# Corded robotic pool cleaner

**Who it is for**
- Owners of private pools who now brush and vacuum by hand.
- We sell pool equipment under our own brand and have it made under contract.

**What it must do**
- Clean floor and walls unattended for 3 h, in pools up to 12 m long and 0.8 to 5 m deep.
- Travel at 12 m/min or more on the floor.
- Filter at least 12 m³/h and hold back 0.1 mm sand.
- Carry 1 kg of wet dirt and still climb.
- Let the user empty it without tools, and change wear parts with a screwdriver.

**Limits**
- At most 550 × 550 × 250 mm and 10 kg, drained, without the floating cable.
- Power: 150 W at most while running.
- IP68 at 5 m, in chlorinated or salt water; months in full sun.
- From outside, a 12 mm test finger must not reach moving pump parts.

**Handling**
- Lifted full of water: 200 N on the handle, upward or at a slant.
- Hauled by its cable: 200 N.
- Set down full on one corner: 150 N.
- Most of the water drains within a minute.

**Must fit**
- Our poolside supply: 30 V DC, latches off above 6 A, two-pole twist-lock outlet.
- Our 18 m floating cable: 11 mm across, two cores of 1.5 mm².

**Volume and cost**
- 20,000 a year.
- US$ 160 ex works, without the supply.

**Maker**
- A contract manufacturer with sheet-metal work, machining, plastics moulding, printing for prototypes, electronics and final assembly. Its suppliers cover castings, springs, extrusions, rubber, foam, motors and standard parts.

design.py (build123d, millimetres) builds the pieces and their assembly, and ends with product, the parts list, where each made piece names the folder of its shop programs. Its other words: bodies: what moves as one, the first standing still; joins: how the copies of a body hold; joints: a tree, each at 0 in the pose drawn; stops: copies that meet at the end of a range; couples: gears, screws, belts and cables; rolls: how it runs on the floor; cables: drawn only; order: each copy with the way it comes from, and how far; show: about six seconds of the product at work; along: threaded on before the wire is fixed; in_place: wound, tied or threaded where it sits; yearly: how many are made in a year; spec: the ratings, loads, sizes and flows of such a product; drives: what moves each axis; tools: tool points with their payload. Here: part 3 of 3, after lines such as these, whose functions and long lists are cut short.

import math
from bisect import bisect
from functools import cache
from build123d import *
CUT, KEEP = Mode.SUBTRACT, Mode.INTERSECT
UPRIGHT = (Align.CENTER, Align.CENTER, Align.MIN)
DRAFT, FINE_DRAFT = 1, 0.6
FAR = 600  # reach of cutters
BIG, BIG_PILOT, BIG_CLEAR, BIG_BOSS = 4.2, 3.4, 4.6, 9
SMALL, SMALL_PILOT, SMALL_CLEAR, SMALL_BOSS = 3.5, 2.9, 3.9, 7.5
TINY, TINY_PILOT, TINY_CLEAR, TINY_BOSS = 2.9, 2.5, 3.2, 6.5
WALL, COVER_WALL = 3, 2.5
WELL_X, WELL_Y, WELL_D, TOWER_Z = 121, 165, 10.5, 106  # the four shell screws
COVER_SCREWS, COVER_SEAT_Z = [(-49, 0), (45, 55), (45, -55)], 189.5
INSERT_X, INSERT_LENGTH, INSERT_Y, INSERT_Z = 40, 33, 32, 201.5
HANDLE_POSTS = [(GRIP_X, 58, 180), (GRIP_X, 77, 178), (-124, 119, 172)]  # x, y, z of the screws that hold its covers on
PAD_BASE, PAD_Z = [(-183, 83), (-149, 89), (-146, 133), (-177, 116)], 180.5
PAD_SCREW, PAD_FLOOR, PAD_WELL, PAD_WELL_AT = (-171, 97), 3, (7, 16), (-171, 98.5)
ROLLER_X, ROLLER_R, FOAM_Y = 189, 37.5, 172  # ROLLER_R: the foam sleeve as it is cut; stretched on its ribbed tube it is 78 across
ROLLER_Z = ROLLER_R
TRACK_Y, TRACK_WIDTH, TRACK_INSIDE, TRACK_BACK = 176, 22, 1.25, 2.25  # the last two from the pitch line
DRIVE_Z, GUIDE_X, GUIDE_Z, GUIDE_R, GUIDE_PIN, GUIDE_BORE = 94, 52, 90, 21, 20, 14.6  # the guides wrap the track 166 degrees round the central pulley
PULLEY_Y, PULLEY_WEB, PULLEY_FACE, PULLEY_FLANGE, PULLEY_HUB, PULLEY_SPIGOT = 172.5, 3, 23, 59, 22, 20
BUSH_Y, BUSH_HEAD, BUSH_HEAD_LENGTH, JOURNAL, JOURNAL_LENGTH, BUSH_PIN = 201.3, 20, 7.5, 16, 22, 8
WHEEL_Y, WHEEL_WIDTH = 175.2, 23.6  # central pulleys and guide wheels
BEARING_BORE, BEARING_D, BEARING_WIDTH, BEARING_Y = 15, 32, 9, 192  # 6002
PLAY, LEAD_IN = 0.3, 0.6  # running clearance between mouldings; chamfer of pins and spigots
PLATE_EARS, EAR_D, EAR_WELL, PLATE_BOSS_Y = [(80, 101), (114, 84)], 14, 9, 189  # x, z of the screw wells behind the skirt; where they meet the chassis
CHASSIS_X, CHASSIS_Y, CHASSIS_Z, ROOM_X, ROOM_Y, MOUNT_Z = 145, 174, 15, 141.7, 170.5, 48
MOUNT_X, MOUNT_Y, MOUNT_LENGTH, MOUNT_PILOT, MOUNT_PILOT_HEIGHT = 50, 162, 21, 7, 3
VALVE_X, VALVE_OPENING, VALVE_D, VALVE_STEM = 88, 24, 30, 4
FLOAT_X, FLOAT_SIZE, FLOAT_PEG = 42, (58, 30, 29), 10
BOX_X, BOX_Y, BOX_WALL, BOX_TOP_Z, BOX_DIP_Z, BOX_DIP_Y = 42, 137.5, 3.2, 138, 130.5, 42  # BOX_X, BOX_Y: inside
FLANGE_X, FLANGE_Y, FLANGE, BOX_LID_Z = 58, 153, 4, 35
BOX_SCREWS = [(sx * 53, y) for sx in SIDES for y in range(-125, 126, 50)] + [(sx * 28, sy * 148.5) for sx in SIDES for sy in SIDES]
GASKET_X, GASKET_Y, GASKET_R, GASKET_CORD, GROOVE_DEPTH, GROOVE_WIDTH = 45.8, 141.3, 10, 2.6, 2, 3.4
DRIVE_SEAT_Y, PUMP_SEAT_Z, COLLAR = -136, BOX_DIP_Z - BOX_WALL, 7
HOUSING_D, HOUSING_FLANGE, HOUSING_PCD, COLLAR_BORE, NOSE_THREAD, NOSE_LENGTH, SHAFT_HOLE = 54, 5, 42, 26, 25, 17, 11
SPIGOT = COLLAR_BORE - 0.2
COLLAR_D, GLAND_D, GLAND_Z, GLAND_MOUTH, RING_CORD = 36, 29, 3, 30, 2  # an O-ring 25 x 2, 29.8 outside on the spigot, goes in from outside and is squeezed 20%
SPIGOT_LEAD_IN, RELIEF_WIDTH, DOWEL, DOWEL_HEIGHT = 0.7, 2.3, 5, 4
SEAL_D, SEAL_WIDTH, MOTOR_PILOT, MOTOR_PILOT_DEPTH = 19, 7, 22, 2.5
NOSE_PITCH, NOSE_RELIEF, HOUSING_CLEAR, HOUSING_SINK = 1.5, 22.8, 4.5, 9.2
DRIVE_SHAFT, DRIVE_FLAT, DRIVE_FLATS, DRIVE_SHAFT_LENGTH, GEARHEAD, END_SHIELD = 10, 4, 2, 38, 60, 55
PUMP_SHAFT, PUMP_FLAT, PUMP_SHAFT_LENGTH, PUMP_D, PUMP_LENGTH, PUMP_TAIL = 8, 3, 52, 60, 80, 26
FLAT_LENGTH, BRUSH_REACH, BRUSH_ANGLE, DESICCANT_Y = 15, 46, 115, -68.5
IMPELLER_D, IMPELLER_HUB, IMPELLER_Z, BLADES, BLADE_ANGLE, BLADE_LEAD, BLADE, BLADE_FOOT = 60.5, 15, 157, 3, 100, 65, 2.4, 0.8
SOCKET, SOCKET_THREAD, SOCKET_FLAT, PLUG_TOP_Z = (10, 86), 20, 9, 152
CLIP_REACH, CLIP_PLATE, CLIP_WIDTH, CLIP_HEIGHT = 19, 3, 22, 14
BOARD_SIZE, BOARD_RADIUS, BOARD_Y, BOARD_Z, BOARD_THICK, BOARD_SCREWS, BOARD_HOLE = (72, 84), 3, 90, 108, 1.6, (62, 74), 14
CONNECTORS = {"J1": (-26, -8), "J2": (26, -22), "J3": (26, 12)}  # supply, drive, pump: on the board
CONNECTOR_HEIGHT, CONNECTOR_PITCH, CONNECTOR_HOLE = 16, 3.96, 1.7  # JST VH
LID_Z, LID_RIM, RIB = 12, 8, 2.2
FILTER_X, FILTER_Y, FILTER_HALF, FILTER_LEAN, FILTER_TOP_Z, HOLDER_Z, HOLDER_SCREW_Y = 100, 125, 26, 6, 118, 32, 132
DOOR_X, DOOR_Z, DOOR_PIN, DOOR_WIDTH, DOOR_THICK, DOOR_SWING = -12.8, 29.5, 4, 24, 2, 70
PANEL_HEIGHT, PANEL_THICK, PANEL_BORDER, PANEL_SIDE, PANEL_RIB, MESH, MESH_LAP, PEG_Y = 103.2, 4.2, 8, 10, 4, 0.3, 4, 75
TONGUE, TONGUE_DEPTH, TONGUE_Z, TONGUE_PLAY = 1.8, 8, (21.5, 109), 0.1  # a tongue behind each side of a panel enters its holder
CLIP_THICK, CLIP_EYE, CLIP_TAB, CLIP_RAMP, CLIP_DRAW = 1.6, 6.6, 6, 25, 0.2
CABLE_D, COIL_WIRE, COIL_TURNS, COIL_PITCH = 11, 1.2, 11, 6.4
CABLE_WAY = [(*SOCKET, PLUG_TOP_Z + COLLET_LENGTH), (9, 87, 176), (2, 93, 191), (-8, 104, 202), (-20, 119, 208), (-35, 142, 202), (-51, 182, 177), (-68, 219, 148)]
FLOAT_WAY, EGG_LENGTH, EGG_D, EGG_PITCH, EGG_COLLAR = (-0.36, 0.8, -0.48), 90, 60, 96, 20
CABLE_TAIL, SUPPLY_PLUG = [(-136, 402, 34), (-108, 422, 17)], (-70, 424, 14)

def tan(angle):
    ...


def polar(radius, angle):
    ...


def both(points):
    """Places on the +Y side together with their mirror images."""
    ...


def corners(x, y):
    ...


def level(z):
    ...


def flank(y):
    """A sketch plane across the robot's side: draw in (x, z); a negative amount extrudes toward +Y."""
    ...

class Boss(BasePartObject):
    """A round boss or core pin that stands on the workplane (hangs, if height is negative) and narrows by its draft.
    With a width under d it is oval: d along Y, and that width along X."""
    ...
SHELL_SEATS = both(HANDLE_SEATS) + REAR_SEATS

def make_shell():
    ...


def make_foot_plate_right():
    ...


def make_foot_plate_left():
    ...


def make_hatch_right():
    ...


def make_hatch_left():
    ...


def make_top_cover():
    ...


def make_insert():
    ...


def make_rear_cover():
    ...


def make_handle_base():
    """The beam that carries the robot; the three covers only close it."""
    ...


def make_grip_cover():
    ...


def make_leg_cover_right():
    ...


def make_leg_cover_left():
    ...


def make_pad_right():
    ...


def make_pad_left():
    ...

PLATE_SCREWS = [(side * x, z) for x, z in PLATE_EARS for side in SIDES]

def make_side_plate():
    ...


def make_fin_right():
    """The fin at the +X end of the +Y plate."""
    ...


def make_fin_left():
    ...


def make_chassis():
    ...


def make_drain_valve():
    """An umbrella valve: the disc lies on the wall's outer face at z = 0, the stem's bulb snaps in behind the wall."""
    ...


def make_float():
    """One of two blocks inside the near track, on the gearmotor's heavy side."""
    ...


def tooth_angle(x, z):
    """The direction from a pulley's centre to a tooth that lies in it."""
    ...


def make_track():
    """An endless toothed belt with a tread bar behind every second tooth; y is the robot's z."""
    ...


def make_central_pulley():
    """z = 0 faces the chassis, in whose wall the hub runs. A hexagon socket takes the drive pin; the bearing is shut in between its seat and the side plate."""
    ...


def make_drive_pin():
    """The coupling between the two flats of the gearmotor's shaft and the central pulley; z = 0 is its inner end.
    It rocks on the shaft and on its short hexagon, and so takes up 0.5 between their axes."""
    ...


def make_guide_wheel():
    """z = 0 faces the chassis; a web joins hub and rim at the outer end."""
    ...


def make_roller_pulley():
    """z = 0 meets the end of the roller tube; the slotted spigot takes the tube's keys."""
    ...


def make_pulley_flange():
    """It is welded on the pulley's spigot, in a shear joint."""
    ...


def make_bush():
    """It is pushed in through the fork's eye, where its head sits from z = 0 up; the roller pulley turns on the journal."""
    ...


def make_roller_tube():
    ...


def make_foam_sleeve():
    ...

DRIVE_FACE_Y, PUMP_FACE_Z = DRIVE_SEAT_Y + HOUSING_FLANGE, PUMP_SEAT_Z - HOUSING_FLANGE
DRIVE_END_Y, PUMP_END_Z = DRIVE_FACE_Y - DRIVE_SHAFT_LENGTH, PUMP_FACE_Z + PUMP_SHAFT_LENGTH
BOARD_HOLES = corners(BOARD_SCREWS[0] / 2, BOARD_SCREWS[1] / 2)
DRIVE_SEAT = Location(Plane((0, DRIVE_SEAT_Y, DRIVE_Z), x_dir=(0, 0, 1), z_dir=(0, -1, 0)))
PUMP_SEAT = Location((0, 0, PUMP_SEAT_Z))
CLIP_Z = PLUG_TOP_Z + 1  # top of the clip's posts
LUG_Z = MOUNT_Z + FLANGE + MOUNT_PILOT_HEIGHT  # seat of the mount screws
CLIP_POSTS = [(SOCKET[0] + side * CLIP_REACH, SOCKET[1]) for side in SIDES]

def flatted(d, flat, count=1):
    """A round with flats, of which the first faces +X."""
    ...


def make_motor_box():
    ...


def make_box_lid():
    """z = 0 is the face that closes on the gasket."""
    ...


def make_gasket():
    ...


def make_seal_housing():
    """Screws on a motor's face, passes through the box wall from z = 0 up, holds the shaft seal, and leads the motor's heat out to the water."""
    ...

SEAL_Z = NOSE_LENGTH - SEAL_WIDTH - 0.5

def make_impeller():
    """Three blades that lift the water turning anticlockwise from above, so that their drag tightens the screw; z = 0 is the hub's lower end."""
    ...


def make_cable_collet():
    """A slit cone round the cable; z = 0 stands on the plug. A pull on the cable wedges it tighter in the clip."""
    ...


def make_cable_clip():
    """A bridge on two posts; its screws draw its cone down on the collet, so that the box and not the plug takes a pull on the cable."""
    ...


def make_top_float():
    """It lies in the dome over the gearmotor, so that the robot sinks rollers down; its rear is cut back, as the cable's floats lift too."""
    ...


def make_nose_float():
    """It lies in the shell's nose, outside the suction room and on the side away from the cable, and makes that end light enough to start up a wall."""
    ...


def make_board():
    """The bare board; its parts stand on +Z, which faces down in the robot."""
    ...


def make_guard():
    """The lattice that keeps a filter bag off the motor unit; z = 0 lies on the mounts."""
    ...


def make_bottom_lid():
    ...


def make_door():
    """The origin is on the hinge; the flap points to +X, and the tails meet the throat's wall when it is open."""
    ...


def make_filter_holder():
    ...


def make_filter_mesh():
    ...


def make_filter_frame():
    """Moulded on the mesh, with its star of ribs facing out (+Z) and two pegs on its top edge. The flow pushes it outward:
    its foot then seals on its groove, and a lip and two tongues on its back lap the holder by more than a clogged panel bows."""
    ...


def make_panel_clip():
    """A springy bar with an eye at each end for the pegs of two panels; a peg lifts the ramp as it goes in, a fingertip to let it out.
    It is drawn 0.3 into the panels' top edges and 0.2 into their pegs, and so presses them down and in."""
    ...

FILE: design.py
def make_float_half():
    """Half of a sealed egg with a tube whose narrow end grips the cable; z = 0 is the welded joint."""
    length = EGG_LENGTH / 2
    with BuildPart() as half:
        with BuildSketch(Plane.XZ):
            Ellipse(EGG_D / 2, length - 0.5)
            Ellipse(EGG_D / 2 - RIB, length - 0.5 - RIB, mode=CUT)
            Rectangle(FAR, FAR, align=(Align.MIN, Align.MIN), mode=KEEP)
        revolve()
        with Locations((0, 0, length)):
            Boss(EGG_COLLAR, -4, -3)
        Boss(CABLE_D + 4.5, length - 1, -FINE_DRAFT)
        Boss(CABLE_D + 0.7, length, FINE_DRAFT, mode=CUT)
        for start, arc, width, height, mode in ((7, 76, 1, -1.2, Mode.ADD), (95, 80, 1.2, 1.4, CUT)):  # tongues and steps that locate the other half
            for turn in (start, start + 180):
                with BuildSketch(Plane.XZ.rotated((0, 0, turn))):
                    with Locations((EGG_D / 2 - RIB + 0.52, height / 2)):
                        Rectangle(width, abs(height))
                revolve(revolution_arc=arc, mode=mode)
    return half.part


# ---------------------------------------------------------------- Bought parts

def turned(profile):
    with BuildPart() as part:
        with BuildSketch(Plane.XZ):
            Polygon(*profile, align=None)
        revolve()
    return part.part


def make_pan_screw(d, length, head, height, tip):
    """A cross-recessed pan head screw; tip is the length of its point."""
    with BuildPart() as screw:
        with BuildSketch(Plane.XZ):
            with BuildLine():
                Polyline((head / 2, height / 2), (head / 2, 0), (d / 2, 0), (d / 2, tip - length), (d / 2 - min(tip, 0.4 * d), -length), (0, -length), (0, height), (0.3 * head, height))
                RadiusArc((0.3 * head, height), (head / 2, height / 2), height)
            make_face()
        revolve()
        with BuildSketch(level(height)):
            Rectangle(d, d / 5)
            Rectangle(d / 5, d)
        extrude(amount=-0.6 * height, mode=CUT)
    return screw.part


def make_tapping_screw(d, length):
    return make_pan_screw(d, length, 1.9 * d, 0.83 * d, 0.8 * d)


def make_countersunk_screw():
    with BuildPart() as screw:
        add(turned([(0, -12), (1.6, -12), (2, -11.6), (2, -2.48), (4.48, 0), (0, 0)]))
        with BuildSketch():
            RegularPolygon(1.25, 6, major_radius=False)
        extrude(amount=-1.8, mode=CUT)
    return screw.part


def make_locknut(thread, flats, height):
    with BuildPart() as nut:
        with BuildSketch():
            RegularPolygon(flats / 2, 6, major_radius=False)
            Circle(thread / 2, mode=CUT)
        extrude(amount=height)
    return nut.part


def make_ring(bore, outside, height):
    return turned([(bore / 2, 0), (outside / 2, 0), (outside / 2, height), (bore / 2, height)])


def make_o_ring():
    """25 x 2, as it lies between spigot and gland."""
    with BuildPart() as o_ring:
        Torus((SPIGOT + GLAND_D) / 4, RING_CORD / 2)
    return o_ring.part


def make_shaft_seal(shaft):
    """A twin-lip seal; its open side looks up, toward the water."""
    lip, back, outer = shaft / 2 - 0.15, shaft / 2 + 0.7, SEAL_D / 2 + 0.1
    return turned([(lip, 0), (outer, 0), (outer, SEAL_WIDTH), (outer - 1.4, SEAL_WIDTH), (outer - 1.4, 1.8), (back + 1.2, 1.8), (back + 1, 6), (back - 0.3, 6), (lip, 5), (back, 3), (back, 1.2)])


def motor_face(shaft):
    """Pilot, tapped holes and shaft bore on the face of either motor; call it inside the motor's BuildPart."""
    Boss(MOTOR_PILOT - 0.05, 2, 0)
    with PolarLocations(HOUSING_PCD / 2, 4, start_angle=45):
        Boss(4, -9, 0, mode=CUT)
    with Locations((0, 0, 2)):
        Boss(shaft + 0.06, -22, 0, mode=CUT)


def make_gearmotor():
    with BuildPart() as motor:
        with BuildSketch():
            RectangleRounded(GEARHEAD, GEARHEAD, 5)
            with PolarLocations(35, 4, start_angle=45):
                Circle(2.25, mode=CUT)
        extrude(amount=-6)
        for d, start, length in ((52, 6, 22), (54, 28, 40), (END_SHIELD, 68, 21), (50, 89, 8)):  # gearhead, stator, end shield, cap
            with Locations((0, 0, -start)):
                Boss(d, -length, 0)
        motor_face(DRIVE_SHAFT)
    return motor.part


def make_pump_motor():
    with BuildPart() as motor:
        for d, start, length in ((PUMP_D, 0, PUMP_LENGTH - 14), (PUMP_D + 2, PUMP_LENGTH - 14, 10), (PUMP_TAIL, PUMP_LENGTH - 4, 4)):  # stator, brush cap, bearing
            with Locations((0, 0, -start)):
                Boss(d, -length, 0)
        with Locations((0, 0, 8 - PUMP_LENGTH)):
            Box(2 * BRUSH_REACH, 11, 9, rotation=(0, 0, BRUSH_ANGLE))
        motor_face(PUMP_SHAFT)
    return motor.part


def make_motor_shaft(d, flat, length, tapped=0, flats=1):
    with BuildPart() as shaft:
        with Locations((0, 0, -19.95)):
            Boss(d, length + 19.95 - FLAT_LENGTH, 0)
        with BuildSketch(level(length)):
            add(flatted(d, flat, flats))
        extrude(amount=-FLAT_LENGTH)
        if tapped:
            with Locations((0, 0, length)):
                Boss(tapped, -10, 0, mode=CUT)
    return shaft.part


def make_socket():
    """z = 0 lies on its sealing washer; two solder pins point into the box."""
    with BuildPart() as socket:
        add(turned([(0, -13), (SOCKET_THREAD / 2, -13), (SOCKET_THREAD / 2, 0), (14.5, 0), (14.5, 2.5), (11, 2.5), (11, 10), (7.5, 10), (7.5, 2), (0, 2)]))
        with Locations((SOCKET_FLAT, 0, 0)):  # flat on its thread
            Box(2, SOCKET_THREAD, 13, align=(Align.MIN, Align.CENTER, Align.MAX), mode=CUT)
        with Locations((0, 3, -13), (0, -3, -13)):
            Boss(2.4, -4, 0)
        with Locations((7.2, 0, 2)):  # key
            Box(1.6, 2, 8, align=UPRIGHT)
    return socket.part


def make_plug():
    """The cable's keyed plug with its screw collar; z = 0 is the socket's."""
    top = PLUG_TOP_Z - SOCKET_Z
    with BuildPart() as plug:
        add(turned([(0, 2.2), (7.4, 2.2), (7.4, 10), (11, 10), (11, 3.5), (13.5, 3.5), (13.5, top), (0, top)]))
        with Locations((0, 0, top)), PolarLocations(10.5, 4, start_angle=45):  # holes for a pin key, which reaches it with the shell on
            Boss(3, -2, 0, mode=CUT)
        with Locations((7.2, 0, 2)):
            Box(2, 2.3, 8, align=UPRIGHT, mode=CUT)
    return plug.part


def make_supply_plug():
    """The twist-lock plug for the poolside supply; the cable enters at z = 0."""
    return turned([(0, 0), (7, 0), (9, 20), (11, 22), (11, 38), (14, 38), (14, 56), (10, 56), (10, 48), (0, 48)])


def make_bend_guard():
    """A wire coil round the cable where it leaves the robot."""
    way = Edge.make_spline([Vector(p) for p in CABLE_WAY], [Vector(0, 0, 1), Vector(FLOAT_WAY)], scale=False)
    points, steps = [], 8 * COIL_TURNS
    for k in range(steps + 1):
        turns = k / 8
        run = 0.7 + 1.4 * min(turns, 1) + COIL_PITCH * max(turns - 1, 0)
        along = way % (run / way.length) if turns > 1 else Vector(0, 0, 1)
        centre = way @ (run / way.length) if turns > 1 else Vector(CABLE_WAY[0]) + along * run
        points.append(Plane(centre, x_dir=Vector(1, 1, 0).cross(along), z_dir=along).from_local_coords(polar((CABLE_D + COIL_WIRE) / 2, 360 * turns)))
    with BuildPart() as coil:
        path = Edge.make_spline(points)
        with BuildSketch(Plane(path @ 0, z_dir=path % 0)):
            Circle(COIL_WIRE / 2)
        sweep(path=path, is_frenet=True)
    return coil.part


def make_connector():
    """A keyed two-pole header, 3.96 pitch, with its plug on it; z = 0 stands on the board."""
    with BuildPart() as connector:
        Box(8, 8.5, CONNECTOR_HEIGHT, align=UPRIGHT)
        with Locations((0, 5, 6)):  # latch
            Box(4, 1.5, 8, align=UPRIGHT)
        with GridLocations(CONNECTOR_PITCH, 0, 2, 1):
            Box(1.14, 1.14, 7)
    return connector.part


def make_desiccant():
    with BuildPart() as sachet:
        Box(62, 22, 9, align=UPRIGHT)
        fillet(sachet.edges().group_by(Axis.Z)[-1], 5)
    return sachet.part


# ---------------------------------------------------------------- Assembly

UP, DOWN = (0, 0, 1), (0, 0, -1)
ENDS = (-1, 1)  # front and rear; near (driven) and far side
SOCKET_Z = BOX_TOP_Z + 1.2
EGG_WAY = Vector(FLOAT_WAY).normalized()
EGG_CENTRES = [Vector(CABLE_WAY[-1]) + EGG_WAY * (EGG_LENGTH / 2 + k * EGG_PITCH) for k in (0, 1)]
PANELS = [(end, side) for end in ENDS for side in ENDS]


def facing(point, way, across=None):
    """Stands a piece at a point with its +Z along way and its +X along across."""
    return Location(Plane(point, x_dir=across, z_dir=way))

def outward(x, y, z, side, angle=90):
    """Stands a piece on a side of the robot with its +Z outward and its +X at an angle in the side view."""
    c, s = polar(1, angle)
    return facing((x, side * y, z), (0, side, 0), (c, 0, s))


def on_roller(end, side, y):
    return outward(end * ROLLER_X, y, ROLLER_Z, side, tooth_angle(end * ROLLER_X, ROLLER_Z))


def panel_slope(side):
    return Vector(-side * tan(FILTER_LEAN), 0, 1).normalized()


def panel_place(end, side):
    foot = Vector(end * FILTER_X + side * FILTER_HALF, 0, CHASSIS_Z)
    return facing(foot + panel_slope(side) * (PLAY + PANEL_HEIGHT / 2), (side, 0, tan(FILTER_LEAN)), (0, side, 0))


SEATS = (DRIVE_SEAT, PUMP_SEAT)
BOARD_PLACE = facing((0, BOARD_Y, BOARD_Z + BOARD_THICK), DOWN, (-1, 0, 0))
TURNS = (Location((0, 0, 0), (0, 0, 180)), Location((0, 0, 0)))

if __name__ == "__main__":
    side_plate, fin_right, fin_left, valve, foam_float = make_side_plate(), make_fin_right(), make_fin_left(), make_drain_valve(), make_float()
    track, central_pulley, guide_wheel, roller_pulley = make_track(), make_central_pulley(), make_guide_wheel(), make_roller_pulley()
    pulley_flange, bush, tube, sleeve = make_pulley_flange(), make_bush(), make_roller_tube(), make_foam_sleeve()
    housing, o_ring, housing_nut, housing_screw = make_seal_housing(), make_o_ring(), make_locknut(NOSE_THREAD, 34, 8), make_countersunk_screw()
    inner_ring, outer_ring = make_ring(BEARING_BORE, 20.4, BEARING_WIDTH), make_ring(20.5, BEARING_D, BEARING_WIDTH)
    door, holder, filter_frame, mesh, panel_clip = make_door(), make_filter_holder(), make_filter_frame(), make_filter_mesh(), make_panel_clip()
    float_half, connector = make_float_half(), make_connector()
    screw_42x16, screw_42x13, screw_35x13, screw_35x9, screw_29x9 = (
        make_tapping_screw(*size) for size in ((BIG, 16), (BIG, 13), (SMALL, 13), (SMALL, 9.5), (TINY, 9.5)))

    assembly = Compound(children=[
        Location((0, 0, 0)) * make_chassis(),  # Chassis-1
        Location((0, 0, 0)) * make_shell(),  # Shell-1
        Location((0, 0, 0)) * make_top_cover(),  # Top cover-1
        Location((0, 0, INSERT_Z)) * make_insert(),  # Cover insert-1
        Location((0, 0, 0)) * make_rear_cover(),  # Rear cover-1
        Location((0, 0, 0)) * make_hatch_right(),  # Hatch right-1
        Location((0, 0, 0)) * make_hatch_left(),  # Hatch left-1
        Location((0, 0, 0)) * make_foot_plate_right(),  # Foot plate right-1
        Location((0, 0, 0)) * make_foot_plate_left(),  # Foot plate left-1
        Location((0, 0, 0)) * make_handle_base(),  # Handle base-1
        Location((0, 0, 0)) * make_grip_cover(),  # Grip cover-1
        Location((0, 0, 0)) * make_leg_cover_right(),  # Leg cover right-1
        Location((0, 0, 0)) * make_leg_cover_left(),  # Leg cover left-1
        Location((0, 0, 0)) * make_pad_right(),  # Pad right-1
        Location((0, 0, 0)) * make_pad_left(),  # Pad left-1
        *[turn * side_plate for turn in TURNS],  # Side plate
        *[turn * fin_right for turn in TURNS],  # Fin right
        *[turn * fin_left for turn in TURNS],  # Fin left
        *[outward(end * VALVE_X, CHASSIS_Y, ROLLER_Z, side) * valve for side in ENDS for end in ENDS],  # Drain valve
        *[outward(end * FLOAT_X, CHASSIS_Y, ROLLER_Z, -1, 0) * foam_float for end in ENDS],  # Trim float
        Location((0, 0, 0)) * make_top_float(),  # Top float-1
        Location((0, 0, 0)) * make_nose_float(),  # Nose float-1
        *[Location(flank(side * (TRACK_Y + TRACK_WIDTH / 2) + TRACK_WIDTH / 2)) * track for side in ENDS],  # Track
        *[outward(0, WHEEL_Y, DRIVE_Z, side) * central_pulley for side in ENDS],  # Central pulley
        *[outward(0, BEARING_Y, DRIVE_Z, side) * inner_ring for side in ENDS],  # Bearing inner ring
        *[outward(0, BEARING_Y, DRIVE_Z, side) * outer_ring for side in ENDS],  # Bearing outer ring
        outward(0, -DRIVE_END_Y - FLAT_LENGTH, DRIVE_Z, -1) * make_drive_pin(),  # Drive pin-1
        *[outward(end * GUIDE_X, WHEEL_Y, GUIDE_Z, side) * guide_wheel for side in ENDS for end in ENDS],  # Guide wheel
        *[on_roller(end, 1, 0) * tube for end in ENDS],  # Roller tube
        *[on_roller(end, side, 0) * sleeve for end in ENDS for side in ENDS],  # Foam sleeve
        *[on_roller(end, side, PULLEY_Y) * roller_pulley for end in ENDS for side in ENDS],  # Roller pulley
        *[on_roller(end, side, PULLEY_Y + PULLEY_WEB + PULLEY_FACE) * pulley_flange for end in ENDS for side in ENDS],  # Pulley flange
        *[on_roller(end, side, BUSH_Y) * bush for end in ENDS for side in ENDS],  # Bush
        Location((0, 0, 0)) * make_motor_box(),  # Motor box-1
        Location((0, 0, MOUNT_Z)) * make_box_lid(),  # Box lid-1
        Location((0, 0, MOUNT_Z + GROOVE_DEPTH / 2)) * make_gasket(),  # Gasket-1
        *[seat * housing for seat in SEATS],  # Seal housing
        *[seat * Pos(Z=GLAND_Z + 0.6 * RING_CORD) * o_ring for seat in SEATS],  # O-ring
        *[seat * Pos(Z=COLLAR) * housing_nut for seat in SEATS],  # Housing nut
        *[seat * Pos(*polar(HOUSING_PCD / 2, angle), -0.12) * housing_screw for seat in SEATS for angle in range(45, 360, 90)],  # Housing screw
        DRIVE_SEAT * Pos(Z=SEAL_Z) * make_shaft_seal(DRIVE_SHAFT),  # Drive seal-1
        PUMP_SEAT * Pos(Z=SEAL_Z) * make_shaft_seal(PUMP_SHAFT),  # Pump seal-1
        DRIVE_SEAT * Pos(Z=-HOUSING_FLANGE) * make_gearmotor(),  # Gearmotor-1
        DRIVE_SEAT * Pos(Z=-HOUSING_FLANGE) * make_motor_shaft(DRIVE_SHAFT, DRIVE_FLAT, DRIVE_SHAFT_LENGTH, flats=DRIVE_FLATS),  # Gearmotor shaft-1
        Location((0, 0, PUMP_FACE_Z)) * make_pump_motor(),  # Pump motor-1
        Location((0, 0, PUMP_FACE_Z)) * make_motor_shaft(PUMP_SHAFT, PUMP_FLAT, PUMP_SHAFT_LENGTH, 4),  # Pump shaft-1
        Location((0, 0, IMPELLER_Z)) * make_impeller(),  # Impeller-1
        Location((0, 0, PUMP_END_Z + WALL)) * make_pan_screw(4, 10, 8, 3.1, 0.48),  # Impeller screw-1
        BOARD_PLACE * make_board(),  # Control board-1
        *[BOARD_PLACE * Pos(x, y, BOARD_THICK) * connector for x, y in CONNECTORS.values()],  # Lead connector
        Location((0, DESICCANT_Y, BOX_LID_Z + BOX_WALL)) * make_desiccant(),  # Desiccant-1
        Location((*SOCKET, SOCKET_Z)) * make_socket(),  # Socket-1
        Location((*SOCKET, BOX_TOP_Z - 0.15)) * make_ring(SOCKET_THREAD, 28, 1.5),  # Socket washer-1
        Location((*SOCKET, BOX_TOP_Z - BOX_WALL - 5)) * make_locknut(SOCKET_THREAD, 26, 5),  # Socket nut-1
        Location((*SOCKET, SOCKET_Z)) * make_plug(),  # Cable plug-1
        Location((*SOCKET, PLUG_TOP_Z)) * make_cable_collet(),  # Cable collet-1
        Location((*SOCKET, CLIP_Z)) * make_cable_clip(),  # Cable clip-1
        Location((0, 0, 0)) * make_bend_guard(),  # Bend guard-1
        *[facing(centre, EGG_WAY * end, EGG_WAY.cross(Vector(UP))) * float_half for centre in EGG_CENTRES for end in ENDS],  # Cable float half
        facing(SUPPLY_PLUG, (1, 0, 0)) * make_supply_plug(),  # Supply plug-1
        Location((0, 0, MOUNT_Z - MOUNT_LENGTH)) * make_guard(),  # Lattice guard-1
        Location((0, 0, 0)) * make_bottom_lid(),  # Bottom lid-1
        *[turn * Pos(FILTER_X + DOOR_X, 0, DOOR_Z) * door for turn in TURNS],  # Intake door
        *[turn * Pos(FILTER_X, 0, 0) * holder for turn in TURNS],  # Filter holder
        *[panel_place(*panel) * filter_frame for panel in PANELS],  # Filter frame
        *[panel_place(*panel) * mesh for panel in PANELS],  # Filter mesh
        *[Location((x, y, FILTER_TOP_Z)) * panel_clip for x, y in corners(FILTER_X, PEG_Y)],  # Panel clip
        *[Location((x, y, TOWER_Z + WALL + COVER_WALL * (x > 0))) * screw_42x16 for x, y in corners(WELL_X, WELL_Y)],  # Body screw
        *[facing((x, y, z - WALL), DOWN) * screw_42x16 for x, y, z in SHELL_SEATS],  # Body screw
        *[outward(x, PLATE_BOSS_Y + COVER_WALL, z, side) * screw_42x16 for side in ENDS for x, z in PLATE_SCREWS],  # Side screw
        *[Location((x, y, LUG_Z)) * screw_42x13 for x, y in corners(MOUNT_X, MOUNT_Y)],  # Mount screw
        *[facing((x, y, MOUNT_Z - FLANGE), DOWN) * screw_35x13 for x, y in BOX_SCREWS],  # Cover screw
        *[Location((x, y, COVER_SEAT_Z + COVER_WALL)) * screw_35x13 for x, y in COVER_SCREWS],  # Cover screw
        *[Location((x, y, PAD_Z + PAD_FLOOR)) * screw_35x13 for x, y in both([PAD_SCREW])],  # Cover screw
        *[Location((x, y, HOLDER_Z + COVER_WALL)) * screw_35x13 for x, y in corners(FILTER_X, HOLDER_SCREW_Y)],  # Cover screw
        *[Location((x, y, CLIP_Z + CLIP_PLATE)) * screw_35x13 for x, y in CLIP_POSTS],  # Cover screw
        *[facing((x, y, z - COVER_WALL), DOWN) * screw_35x9 for x, y, z in both(HANDLE_POSTS)],  # Short screw
        *[Location((x, y, FILTER_TOP_Z + CLIP_THICK)) * screw_35x9 for x, y in corners(FILTER_X, PEG_Y)],  # Short screw
        *[facing((x, y, MOUNT_Z - MOUNT_LENGTH - COVER_WALL), DOWN) * screw_35x9 for x, y in corners(MOUNT_X, MOUNT_Y)],  # Short screw
        *[BOARD_PLACE * Pos(x, y, BOARD_THICK) * screw_29x9 for x, y in BOARD_HOLES],  # Board screw
    ])


# ---------------------------------------------------------------- The product

BLUE, GREY, WHITE, BLACK = "#3566f0 plastic", "#72899c plastic", "#ecebe2 plastic", "#1d1d1f plastic"
SIDE_WAY = {-1: [0, -1, 0], 1: [0, 1, 0]}
GUIDES = [f"{side} {end} guide" for side in ("near", "far") for end in ("front", "rear")]


def made(folder, material, finish, **more):
    return {"folder": folder, "material": material, "finish": finish, **more}


def bought(name, material, finish, grams, **more):
    return {"bought": name, "material": material, "finish": finish, "grams": grams, **more}


def stainless(name):
    return {"bought": name, "material": "stainless steel 316", "finish": "stainless steel"}


def thread(male, d, pitch, start, end, x=0, y=0):
    return {"male": male, "d": d, "pitch": pitch, "from": [x, y, start], "to": [x, y, end]}


def copies(name, first, last=None):
    return [f"{name}-{k}" for k in range(first, (last or first) + 1)]


def put(names, way, travel=40):
    return {"put": [names] if isinstance(names, str) else names, "from": list(way), "travel": travel}


def hinge(name, at, axis=(0, 1, 0), **more):
    return {"name": name, "type": "hinge", "on": "frame", "moves": name, "at": list(at), "axis": list(axis), **more}


def belt(follows, drive, follower, driver, track, **more):
    return {"follows": follows, "drive": drive, "between": [follower, driver], "belt": track, **more}


def lead(colour, *way):
    return {"d": 2.2, "finish": f"{colour} plastic", "through": [["frame", *map(list, step)] for step in way]}


def roller_copies(k):
    return [f"Roller tube-{k}", *(copy for name in ("Foam sleeve", "Roller pulley", "Pulley flange") for copy in copies(name, 2 * k - 1, 2 * k))]


def motor_steps(k, motor, shaft, seal, way):
    return [{"put": [motor, shaft]}, put(f"Seal housing-{k}", way, 60), put(copies("Housing screw", 4 * k - 3, 4 * k), way), put(seal, way, 60)]


def roller_steps(k):
    return [{"put": [f"Roller tube-{k}"]}] + [put(f"{name}-{2 * k - (side < 0)}", SIDE_WAY[side], travel)
                                              for name, travel in (("Foam sleeve", 180), ("Roller pulley", 30), ("Pulley flange", 10)) for side in ENDS]


def side_steps(k, side):
    """Everything between one chassis wall and its side plate."""
    way = SIDE_WAY[side]
    return [
        {"group": f"pulley {k}", "steps": [{"put": [f"Central pulley-{k}"]}, put([f"Bearing outer ring-{k}", f"Bearing inner ring-{k}"], way, 15)]},
        put([f"Bush-{k}", f"Bush-{k + 2}"], way),
        {"put": [f"Track-{k}"], "in_place": "wound"},  # endless, and slipped over the forks and under the shroud while it is slack
        put(f"@pulley {k}", way),
        put(copies("Guide wheel", 2 * k - 1, 2 * k), way),
        {"group": f"side {k}", "steps": [{"put": [f"Side plate-{k}"]}, put([f"Fin right-{k}", f"Fin left-{3 - k}"], way, 20)]},
        put(f"@side {k}", way, 50), put(copies("Side screw", 4 * k - 3, 4 * k), way, 50)]


def panel_step(k, end, side):
    """A panel is brought in from above, stood upright in its groove and tilted in."""
    return {"put": [f"@panel {k}"], "path": [[0, 0, LID_RIM], [side * TONGUE_DEPTH, 0, 0], [0, 0, 110]],
            "turn": {"at": [end * FILTER_X + side * FILTER_HALF, 0, CHASSIS_Z + PLAY], "axis": [0, side, 0], "angle": FILTER_LEAN}}


FACE_THREADS = [thread(False, 4, 0.7, 0, -9, *polar(HOUSING_PCD / 2, angle)) for angle in range(45, 360, 90)]
GEARMOTOR = "geared motor 24 V DC 25 W, brushed, 3100 rpm, 50:1 in two stages, 62 rpm, 2.5 N m, 60 mm flange, 10 mm shaft with two flats"
PUMP_MOTOR = "pump motor 24 V DC 75 W, brushed, 2800 rpm, 0.25 N m, two ball bearings, 8 mm stainless shaft"
PLUG_Z = BOARD_Z - CONNECTOR_HEIGHT  # where the leads leave the board's connectors
J1, J2, J3 = ((-x, BOARD_Y + y) for x, y in CONNECTORS.values())
BRUSH, BRUSH_Z = polar(BRUSH_REACH - 5, BRUSH_ANGLE), PUMP_FACE_Z - PUMP_LENGTH + 12.5
PIN_Z = SOCKET_Z - 17

product = {
    "name": "Robotic pool cleaner",
    "yearly": 20000,
    "pieces": {
        "Shell": made("shell", "ASA", BLUE),
        "Top cover": made("top_cover", "ASA", GREY),
        "Cover insert": made("cover_insert", "ASA", "#3a3a3d plastic"),
        "Rear cover": made("rear_cover", "ASA", GREY),
        "Hatch right": made("hatch_right", "ASA", BLUE),
        "Hatch left": made("hatch_left", "ASA", BLUE),
        "Foot plate right": made("foot_plate_right", "ASA", GREY),
        "Foot plate left": made("foot_plate_left", "ASA", GREY),
        "Handle base": made("handle_base", "ASA", GREY),
        "Grip cover": made("grip_cover", "ASA", GREY),
        "Leg cover right": made("leg_cover_right", "ASA", GREY),
        "Leg cover left": made("leg_cover_left", "ASA", GREY),
        "Pad right": made("pad_right", "TPE", BLACK),
        "Pad left": made("pad_left", "TPE", BLACK),
        "Side plate": made("side_plate", "ASA", GREY),
        "Fin right": made("fin_right", "TPE", BLACK),
        "Fin left": made("fin_left", "TPE", BLACK),
        "Chassis": made("chassis", "ABS", WHITE),
        "Drain valve": made("drain_valve", "rubber EPDM", "black rubber"),
        "Trim float": made("trim_float", "foam", "white plastic"),  # closed-cell polypropylene foam
        "Top float": made("top_float", "foam", "white plastic"),  # closed-cell polypropylene foam
        "Nose float": made("nose_float", "foam", "white plastic"),  # closed-cell polypropylene foam
        "Track": made("track", "TPU", "#b4b4b0 plastic"),  # a polyether grade of 95 Shore A, for water
        "Central pulley": made("central_pulley", "acetal (POM)", WHITE),
        "Drive pin": made("drive_pin", "PPS-GF40", BLACK),
        "Guide wheel": made("guide_wheel", "acetal (POM)", WHITE),
        "Roller tube": made("roller_tube", "PVC", WHITE),
        "Foam sleeve": made("foam_sleeve", "foam", "#e3e1d3 plastic"),  # open-cell PVA foam, which soaks
        "Roller pulley": made("roller_pulley", "acetal (POM)", WHITE),
        "Pulley flange": made("pulley_flange", "acetal (POM)", WHITE),
        "Bush": made("bush", "HDPE", "#e6dfc0 plastic"),
        "Motor box": made("motor_box", "PBT-GF30", BLACK),
        "Box lid": made("box_lid", "PBT-GF30", BLACK),
        "Gasket": made("gasket", "rubber EPDM", "black rubber"),
        "Seal housing": made("seal_housing", "phosphor bronze", "bronze", threads=[thread(True, NOSE_THREAD, NOSE_PITCH, COLLAR + RELIEF_WIDTH, NOSE_LENGTH)]),
        "Impeller": made("impeller", "PA6-GF30", "#ead9a0 plastic"),
        "Cable clip": made("cable_clip", "acetal (POM)", "#e0c020 plastic"),
        "Cable collet": made("cable_collet", "acetal (POM)", "#e0c020 plastic"),
        "Cable float half": made("cable_float_half", "PP", "#1736b4 plastic"),  # a grade that bears sunlight
        "Control board": made("control_board", "FR4", "green"),
        "Lattice guard": made("lattice_guard", "PP", "#b9bcc0 plastic"),
        "Bottom lid": made("bottom_lid", "ABS", WHITE),
        "Intake door": made("intake_door", "ABS", WHITE),
        "Filter holder": made("filter_holder", "ABS", WHITE),
        "Filter frame": made("filter_frame", "PP", BLACK),
        "Filter mesh": made("filter_mesh", "fabric", "white fabric"),  # polyester mesh of 60 micron, drawn as a plain sheet
        "Panel clip": made("panel_clip", "acetal (POM)", WHITE, flexible=True),
        "Gearmotor": bought(GEARMOTOR, "steel", "dark grey paint", 1200, threads=FACE_THREADS),
        "Gearmotor shaft": bought(GEARMOTOR, "stainless steel 316", "stainless steel", 35),
        "Pump motor": bought(PUMP_MOTOR, "steel", "black paint", 1120, threads=FACE_THREADS),
        "Pump shaft": bought(PUMP_MOTOR, "stainless steel 316", "stainless steel", 28, threads=[thread(False, 4, 0.7, PUMP_SHAFT_LENGTH, PUMP_SHAFT_LENGTH - 10)]),
        "Drive seal": bought("twin-lip shaft seal 10 x 19 x 7, NBR, stainless spring", "rubber NBR", "black rubber", 3),
        "Pump seal": bought("twin-lip shaft seal 8 x 19 x 7, NBR, stainless spring", "rubber NBR", "black rubber", 3),
        "O-ring": {"bought": "ORING 25x2", "material": "rubber EPDM"},
        "Housing nut": bought("polyamide locknut M25 x 1.5", "PA6-GF30", "#a9b8a4 plastic", 5, threads=[thread(False, NOSE_THREAD, NOSE_PITCH, 0, 8)]),
        "Bearing inner ring": stainless("BEARING 6002"),
        "Bearing outer ring": stainless("BEARING 6002"),
        "Socket": bought("IP68 panel socket, 2 poles, keyed, 10 A, M20 with a flat", "PA6-GF30", BLACK, 16,
                         threads=[thread(True, SOCKET_THREAD, 1.5, 0, -13), thread(True, 22, 1.5, 2.5, 10)]),
        "Socket washer": bought("sealing washer 20 x 28 x 1.5, EPDM", "rubber EPDM", "black rubber", 1),
        "Socket nut": bought("polyamide locknut M20 x 1.5", "PA6-GF30", BLACK, 3, threads=[thread(False, SOCKET_THREAD, 1.5, 0, 5)]),
        "Cable plug": bought("IP68 plug with screw collar, 2 poles, keyed, 10 A, moulded on the floating cable", "PA6-GF30", WHITE, 18, threads=[thread(False, 22, 1.5, 3.5, 10)]),
        "Supply plug": bought("twist-lock plug with cable grip, 2 poles, keyed, 10 A, rewirable", "PA6-GF30", BLACK, 30),
        "Bend guard": bought("coiled cable bend guard for 11 mm cable, stainless wire 1.2", "stainless steel 316", "stainless steel", 4, flexible=True),
        "Lead connector": bought("JST VH header with plug, 2 poles, keyed, 10 A", "PA6", WHITE, 2),
        "Desiccant": bought("self-adhesive silica gel sachet 10 g", "paper", "#c89a62 paint", 11),
        "Side screw": stainless("TAPPING 4.2x16"),
        "Body screw": stainless("TAPPING 4.2x16"),
        "Mount screw": stainless("TAPPING 4.2x13"),
        "Cover screw": stainless("TAPPING 3.5x13"),
        "Short screw": stainless("TAPPING 3.5x9.5"),
        "Board screw": stainless("TAPPING 2.9x9.5"),
        "Housing screw": stainless("ISO10642 M4x12"),  # bought with a locking patch
        "Impeller screw": stainless("ISO7045 M4x10"),  # bought with a locking patch
    },
    "bodies": {
        "frame": ["Chassis-1"],
        "drive": ["Central pulley-1", "Drive pin-1", "Gearmotor shaft-1", "Bearing outer ring-1"],
        "idler": ["Central pulley-2", "Bearing outer ring-2"],
        "front roller": roller_copies(1),
        "rear roller": roller_copies(2),
        **{name: [f"Guide wheel-{k}"] for k, name in enumerate(GUIDES, 1)},
        "pump": ["Pump shaft-1", "Impeller-1", "Impeller screw-1"],
        "front door": ["Intake door-1"],
        "rear door": ["Intake door-2"],
    },
    "joins": [
        ["Cover insert-1", "Top cover-1", "weld"],
        *[[*copies("Cable float half", 2 * k - 1, 2 * k), "weld"] for k in (1, 2)],  # each float also grips the cable, which is no piece
        ["Bottom lid-1", "Chassis-1", "snap"],  # its two catches let go when their tabs are pressed inward, 13 N each
        ["Drive seal-1", "Seal housing-1", "press"], ["Pump seal-1", "Seal housing-2", "press"],
        ["Desiccant-1", "Box lid-1", "glue"], ["Bend guard-1", "Cable clip-1", "clamp"],
        *[[f"Fin right-{k}", f"Side plate-{k}", "snap"] for k in (1, 2)], *[[f"Fin left-{3 - k}", f"Side plate-{k}", "snap"] for k in (1, 2)],
        *[[f"Bearing outer ring-{k}", f"Central pulley-{k}", "press"] for k in (1, 2)],
        *[[f"Lead connector-{k}", "Control board-1", "solder"] for k in (1, 2, 3)],
        ["Top float-1", "Motor box-1", "press"], ["Nose float-1", "Shell-1", "press"], *[[f"Trim float-{k}", "Chassis-1", "press"] for k in (1, 2)],
        *[join for k in range(1, 5) for join in (
            [f"Drain valve-{k}", "Chassis-1", "snap"], [f"Foam sleeve-{k}", f"Roller tube-{(k + 1) // 2}", "press"],
            [f"Pulley flange-{k}", f"Roller pulley-{k}", "weld"], [f"Filter frame-{k}", f"Filter mesh-{k}", "overmould"])],
    ],
    "joints": [
        hinge("drive", (0, -TRACK_Y, DRIVE_Z)), hinge("idler", (0, TRACK_Y, DRIVE_Z)),
        hinge("front roller", (-ROLLER_X, 0, ROLLER_Z)), hinge("rear roller", (ROLLER_X, 0, ROLLER_Z)),
        *[hinge(name, (end * GUIDE_X, side * TRACK_Y, GUIDE_Z)) for name, (side, end) in zip(GUIDES, PANELS)],
        hinge("pump", (0, 0, IMPELLER_Z), UP),
        *[hinge(name, (end * (FILTER_X + DOOR_X), 0, DOOR_Z), (0, -end, 0), range=[0, DOOR_SWING], holds_by="load") for name, end in zip(("front door", "rear door"), ENDS)],
    ],
    "stops": [{"joint": name, "at": at, "between": [f"Intake door-{k}", "Bottom lid-1"]} for k, name in enumerate(("front door", "rear door"), 1) for at in (0, DOOR_SWING)],
    "couples": [
        belt("front roller", "drive", "Roller pulley-1", "Central pulley-1", "Track-1"),
        belt("rear roller", "drive", "Roller pulley-3", "Central pulley-1", "Track-1"),
        belt("idler", "rear roller", "Central pulley-2", "Roller pulley-4", "Track-2"),
        *[belt(GUIDES[k - 1], "drive", f"Guide wheel-{k}", "Central pulley-1", "Track-1", crossed=True) for k in (1, 2)],
        *[belt(GUIDES[k - 1], "front roller", f"Guide wheel-{k}", "Roller pulley-2", "Track-2", crossed=True) for k in (3, 4)],
    ],
    # 62 rpm x 15/16 on rollers of 78 gives 14 m/min. At 2800 rpm and 0.25 N m the impeller lifts about 20 m3/h, some 16 of them through the filters;
    # the jet and the suction press the robot on a wall with about 17 N. The foam's grip of 12 N (friction 0.7) carries its 4 N in water (cable and floats on),
    # 2 N of drag and 4.9 N for a full load of wet sand. Its weight in water acts 95 behind the middle, so it starts up a wall handle first:
    # that takes a friction of 0.48 with the pump off, and 0.7 with the pump at two thirds speed, to which the controller eases it.
    # It steers as one-motor cleaners do, by pulsing the pump while it rolls: each start kicks the body round with 0.5 N m before the jet
    # presses it down, the light front roller slips aside, and the gyro counts the turn: some 20 pulses for a right angle.
    "drives": [
        {"joint": "drive", "by": ["Gearmotor-1", "Gearmotor shaft-1"], "rated": 2.5, "peak": 5, "speed": 372},
        {"joint": "pump", "by": ["Pump motor-1", "Pump shaft-1"], "rated": 0.25, "peak": 0.5, "speed": 16800},
    ],
    "tools": [{"on": "Bottom lid-1", "at": [0, 0, CHASSIS_Z], "payload_kg": 1}],  # the dirt in the filters
    "rolls": {"along": [1, 0, 0], "wheels": [["front roller", *copies("Foam sleeve", 1, 2)], ["rear roller", *copies("Foam sleeve", 3, 4)]], "driven_by": "front roller"},

    # Supply rails
    #   30 V DC, 6 A at most: poolside supply (a cabinet of its own; it latches off above 6 A, and its button cuts both drives)
    #     -> 18 m floating cable, 2 x 1.5 mm2 -> IP68 plug and socket -> two leads -> J1, polarity switch Q2.
    #   Pump branch: fuse F1 5 A. Drive branch: fuse F2 2.5 A, surge diode D1, and a divider from which U2 sets both duties for 24 V (85% on this cable).
    #   5 V, 20 mA: regulator U1 -> microcontroller U2, gate of Q1.  3.3 V, 4 mA: regulator U5 -> accelerometer and gyro U4, on I2C to U2.
    # Gearmotor, 1.5 A, limited to 3 A: reversing bridge U3, with its current output to U2 -> J2 -> two leads. No brake, no encoder.
    # Pump motor, 4 A, 8 A as it starts: switch Q1, freewheel diode D2, shunt to U2 -> J3 -> two leads to its brushes.
    # Running, the two draw 4.7 A. Their peaks come at low speed and under half duty, 4 A and 1.5 A from the supply, and U2 keeps the sum under 6 A.
    "cables": [
        {"d": CABLE_D, "finish": "#1736b4 plastic", "through": [
            ["frame", [*SOCKET, PLUG_TOP_Z], list(UP)], ["frame", list(CABLE_WAY[0]), list(UP)], *[["frame", list(p)] for p in CABLE_WAY[1:-1]], ["frame", list(CABLE_WAY[-1]), list(FLOAT_WAY)],
            ["frame", list(EGG_CENTRES[1] + EGG_WAY * EGG_LENGTH / 2), list(FLOAT_WAY)], *[["frame", list(p)] for p in CABLE_TAIL], ["frame", list(SUPPLY_PLUG), [1, 0, 0]]]},
        *[lead(colour, [(SOCKET[0], SOCKET[1] + 3 * s, PIN_Z), DOWN], [(SOCKET[0], SOCKET[1] + 3 * s, PLUG_Z - 2), DOWN],
               [((SOCKET[0] + J1[0]) / 2 + s, J1[1] + 3 * s, PLUG_Z - 11 - 2 * s), (1, 0, 0)], [(J1[0] + 2 * s, J1[1], PLUG_Z), UP]) for colour, s in (("red", 1), ("black", -1))],
        *[lead(colour, [(J2[0] + 2 * s, J2[1], PLUG_Z), DOWN], [(-34, 45, 78 + 3 * s), (0, -1, 0)], [(-37, 0, DRIVE_Z - 6 + 3 * s), (0, -1, 0.2)],
               [(-37, -26, DRIVE_Z + 3 * s), (0, -1, 0)], [(-24.8, -38, DRIVE_Z + 3 * s), (1, 0, 0)]) for colour, s in (("red", 1), ("white", -1))],
        lead("red", [(J3[0] - 2, J3[1], PLUG_Z), DOWN], [(-24, 70, 68), (0.1, -1, 0)], [(*BRUSH, BRUSH_Z), DOWN]),
        lead("black", [(J3[0] + 2, J3[1], PLUG_Z), DOWN], [(5, 70, 62), (1, -1, 0)], [(36.5, 0, 62), (0, -1, 0)], [(27, -29, 65), (-0.7, -0.7, 0)], [(-BRUSH[0], -BRUSH[1], BRUSH_Z), DOWN]),
    ],
    "order": [
        {"group": "gearmotor", "steps": motor_steps(1, "Gearmotor-1", "Gearmotor shaft-1", "Drive seal-1", SIDE_WAY[-1])},
        {"group": "pump motor", "steps": motor_steps(2, "Pump motor-1", "Pump shaft-1", "Pump seal-1", UP)},
        {"group": "board", "steps": [{"put": ["Control board-1"]}, put(copies("Lead connector", 1, 3), DOWN, 10)]},
        {"group": "box lid", "steps": [{"put": ["Box lid-1"]}, put("Desiccant-1", UP, 20)]},
        {"group": "motor unit", "steps": [
            {"put": ["Motor box-1"]}, {"put": ["@gearmotor"], "path": [[0, 36, 0], [0, 0, -100]]}, put("O-ring-1", SIDE_WAY[-1]), put("Housing nut-1", SIDE_WAY[-1], 30),
            put("@pump motor", DOWN, 135), put("O-ring-2", UP, 50), put("Housing nut-2", UP, 45), put("Socket washer-1", UP), put("Socket-1", UP), put("Socket nut-1", DOWN, 90),
            put("@board", DOWN, 70), put(copies("Board screw", 1, 4), DOWN, 70), put("Gasket-1", DOWN, 20), put("@box lid", DOWN, 35),
            put(copies("Cover screw", 1, 16), DOWN, 20), put("Impeller-1", UP, 25), put("Impeller screw-1", UP, 20)]},
        {"group": "front roller", "steps": roller_steps(1)},
        {"group": "rear roller", "steps": roller_steps(2)},
        {"group": "handle", "steps": [
            {"put": ["Handle base-1"]}, put("Grip cover-1", UP), put(["Leg cover right-1", "Leg cover left-1"], UP, 70), put(copies("Short screw", 1, 6), DOWN),
            put(["Pad right-1", "Pad left-1"], UP, 25), put(copies("Cover screw", 20, 21), UP, 30)]},
        {"group": "hood", "steps": [
            {"put": ["Shell-1"]}, put(["Foot plate right-1", "Foot plate left-1"], UP), put("@handle", UP, 60), put(copies("Body screw", 5, 10), DOWN, 140),
            put("Rear cover-1", UP, 60), put(copies("Body screw", 11, 13), DOWN, 150), put("Nose float-1", DOWN, 70)]},
        {"group": "top cover", "steps": [{"put": ["Top cover-1"]}, put("Cover insert-1", UP, 10)]},
        *[{"group": f"panel {k}", "steps": [{"put": [f"Filter mesh-{k}"]}, put(f"Filter frame-{k}", (side, 0, tan(FILTER_LEAN)), 10)]} for k, (_, side) in enumerate(PANELS, 1)],
        {"group": "filters", "steps": [
            {"put": ["Bottom lid-1"]}, put(copies("Intake door", 1, 2), UP, 20), put(copies("Filter holder", 1, 2), UP, 20), put(copies("Cover screw", 22, 25), UP, 20),
            *[panel_step(k, *panel) for k, panel in enumerate(PANELS, 1)],
            put(copies("Panel clip", 1, 4), UP, 10), put(copies("Short screw", 7, 10), UP, 15)]},  # in use the clips stay on, and a panel tilts out
        {"put": ["Chassis-1"]},
        put(copies("Drain valve", 1, 2), SIDE_WAY[-1]), put(copies("Drain valve", 3, 4), SIDE_WAY[1]),
        put("@motor unit", UP, 120), put(copies("Mount screw", 1, 4), UP, 110), put("Top float-1", UP, 60),
        put("Lattice guard-1", DOWN), put(copies("Short screw", 11, 14), DOWN),
        put("@front roller", DOWN, 60), put("@rear roller", DOWN, 60), put("Drive pin-1", SIDE_WAY[-1]), put(copies("Trim float", 1, 2), SIDE_WAY[-1]),
        *side_steps(1, -1), *side_steps(2, 1),
        # The collar is tightened in the open. Collet, clip, hood, bend guard and floats then go over the cable's free end, and its plug comes last.
        put("Cable plug-1", UP), put("Cable collet-1", UP), put("Cable clip-1", UP), put(copies("Cover screw", 26, 27), UP),
        put("@hood", UP, 170), put(["Hatch right-1", "Hatch left-1"], UP, 60), put(copies("Body screw", 1, 4), UP, 70),
        {"put": ["Bend guard-1"], "in_place": "threaded"}, put("@top cover", UP, 70), put(copies("Cover screw", 17, 19), UP, 25),
        *[step for k in (1, 2) for step in (
            {"group": f"float {k}", "steps": [{"put": [f"Cable float half-{2 * k - 1}"]}, put(f"Cable float half-{2 * k}", FLOAT_WAY, 10)]}, put(f"@float {k}", FLOAT_WAY))],
        put("Supply plug-1", UP),
        put("@filters", DOWN, 120),
    ],
    "show": [
        {"move": {"pump": 720, "front door": 60, "rear door": 60}, "seconds": 1},
        {"move": {"drive": -540, "pump": 3600}, "seconds": 2.2, "steady": True},
        {"move": {"drive": 0, "pump": 6480}, "seconds": 2.2, "steady": True},
        {"move": {"pump": 6840, "front door": 0, "rear door": 0}, "seconds": 0.8},
    ],
    "spec": {"grams": 9000, "volts": 30, "watts": 150, "ip": 68, "loads": [
        {"on": "Handle base-1", "newtons": 200, "way": [0, 0, 1]},  # lifted out of the pool, full of water
        {"on": "Handle base-1", "newtons": 200, "way": [-0.84, 0, 0.54]},  # hanging from the grip
        {"on": "Bush-1", "newtons": 150, "way": [0, 0, 1]},  # one corner, set down on the deck at 3 g while full of water
        {"on": "Bottom lid-1", "newtons": 130, "way": [0, 0, -1]},  # the water over the lid, until it has drained
        {"on": "Cable clip-1", "newtons": 200, "way": [0, 0, 1]}]},  # pulled up by the cable
}
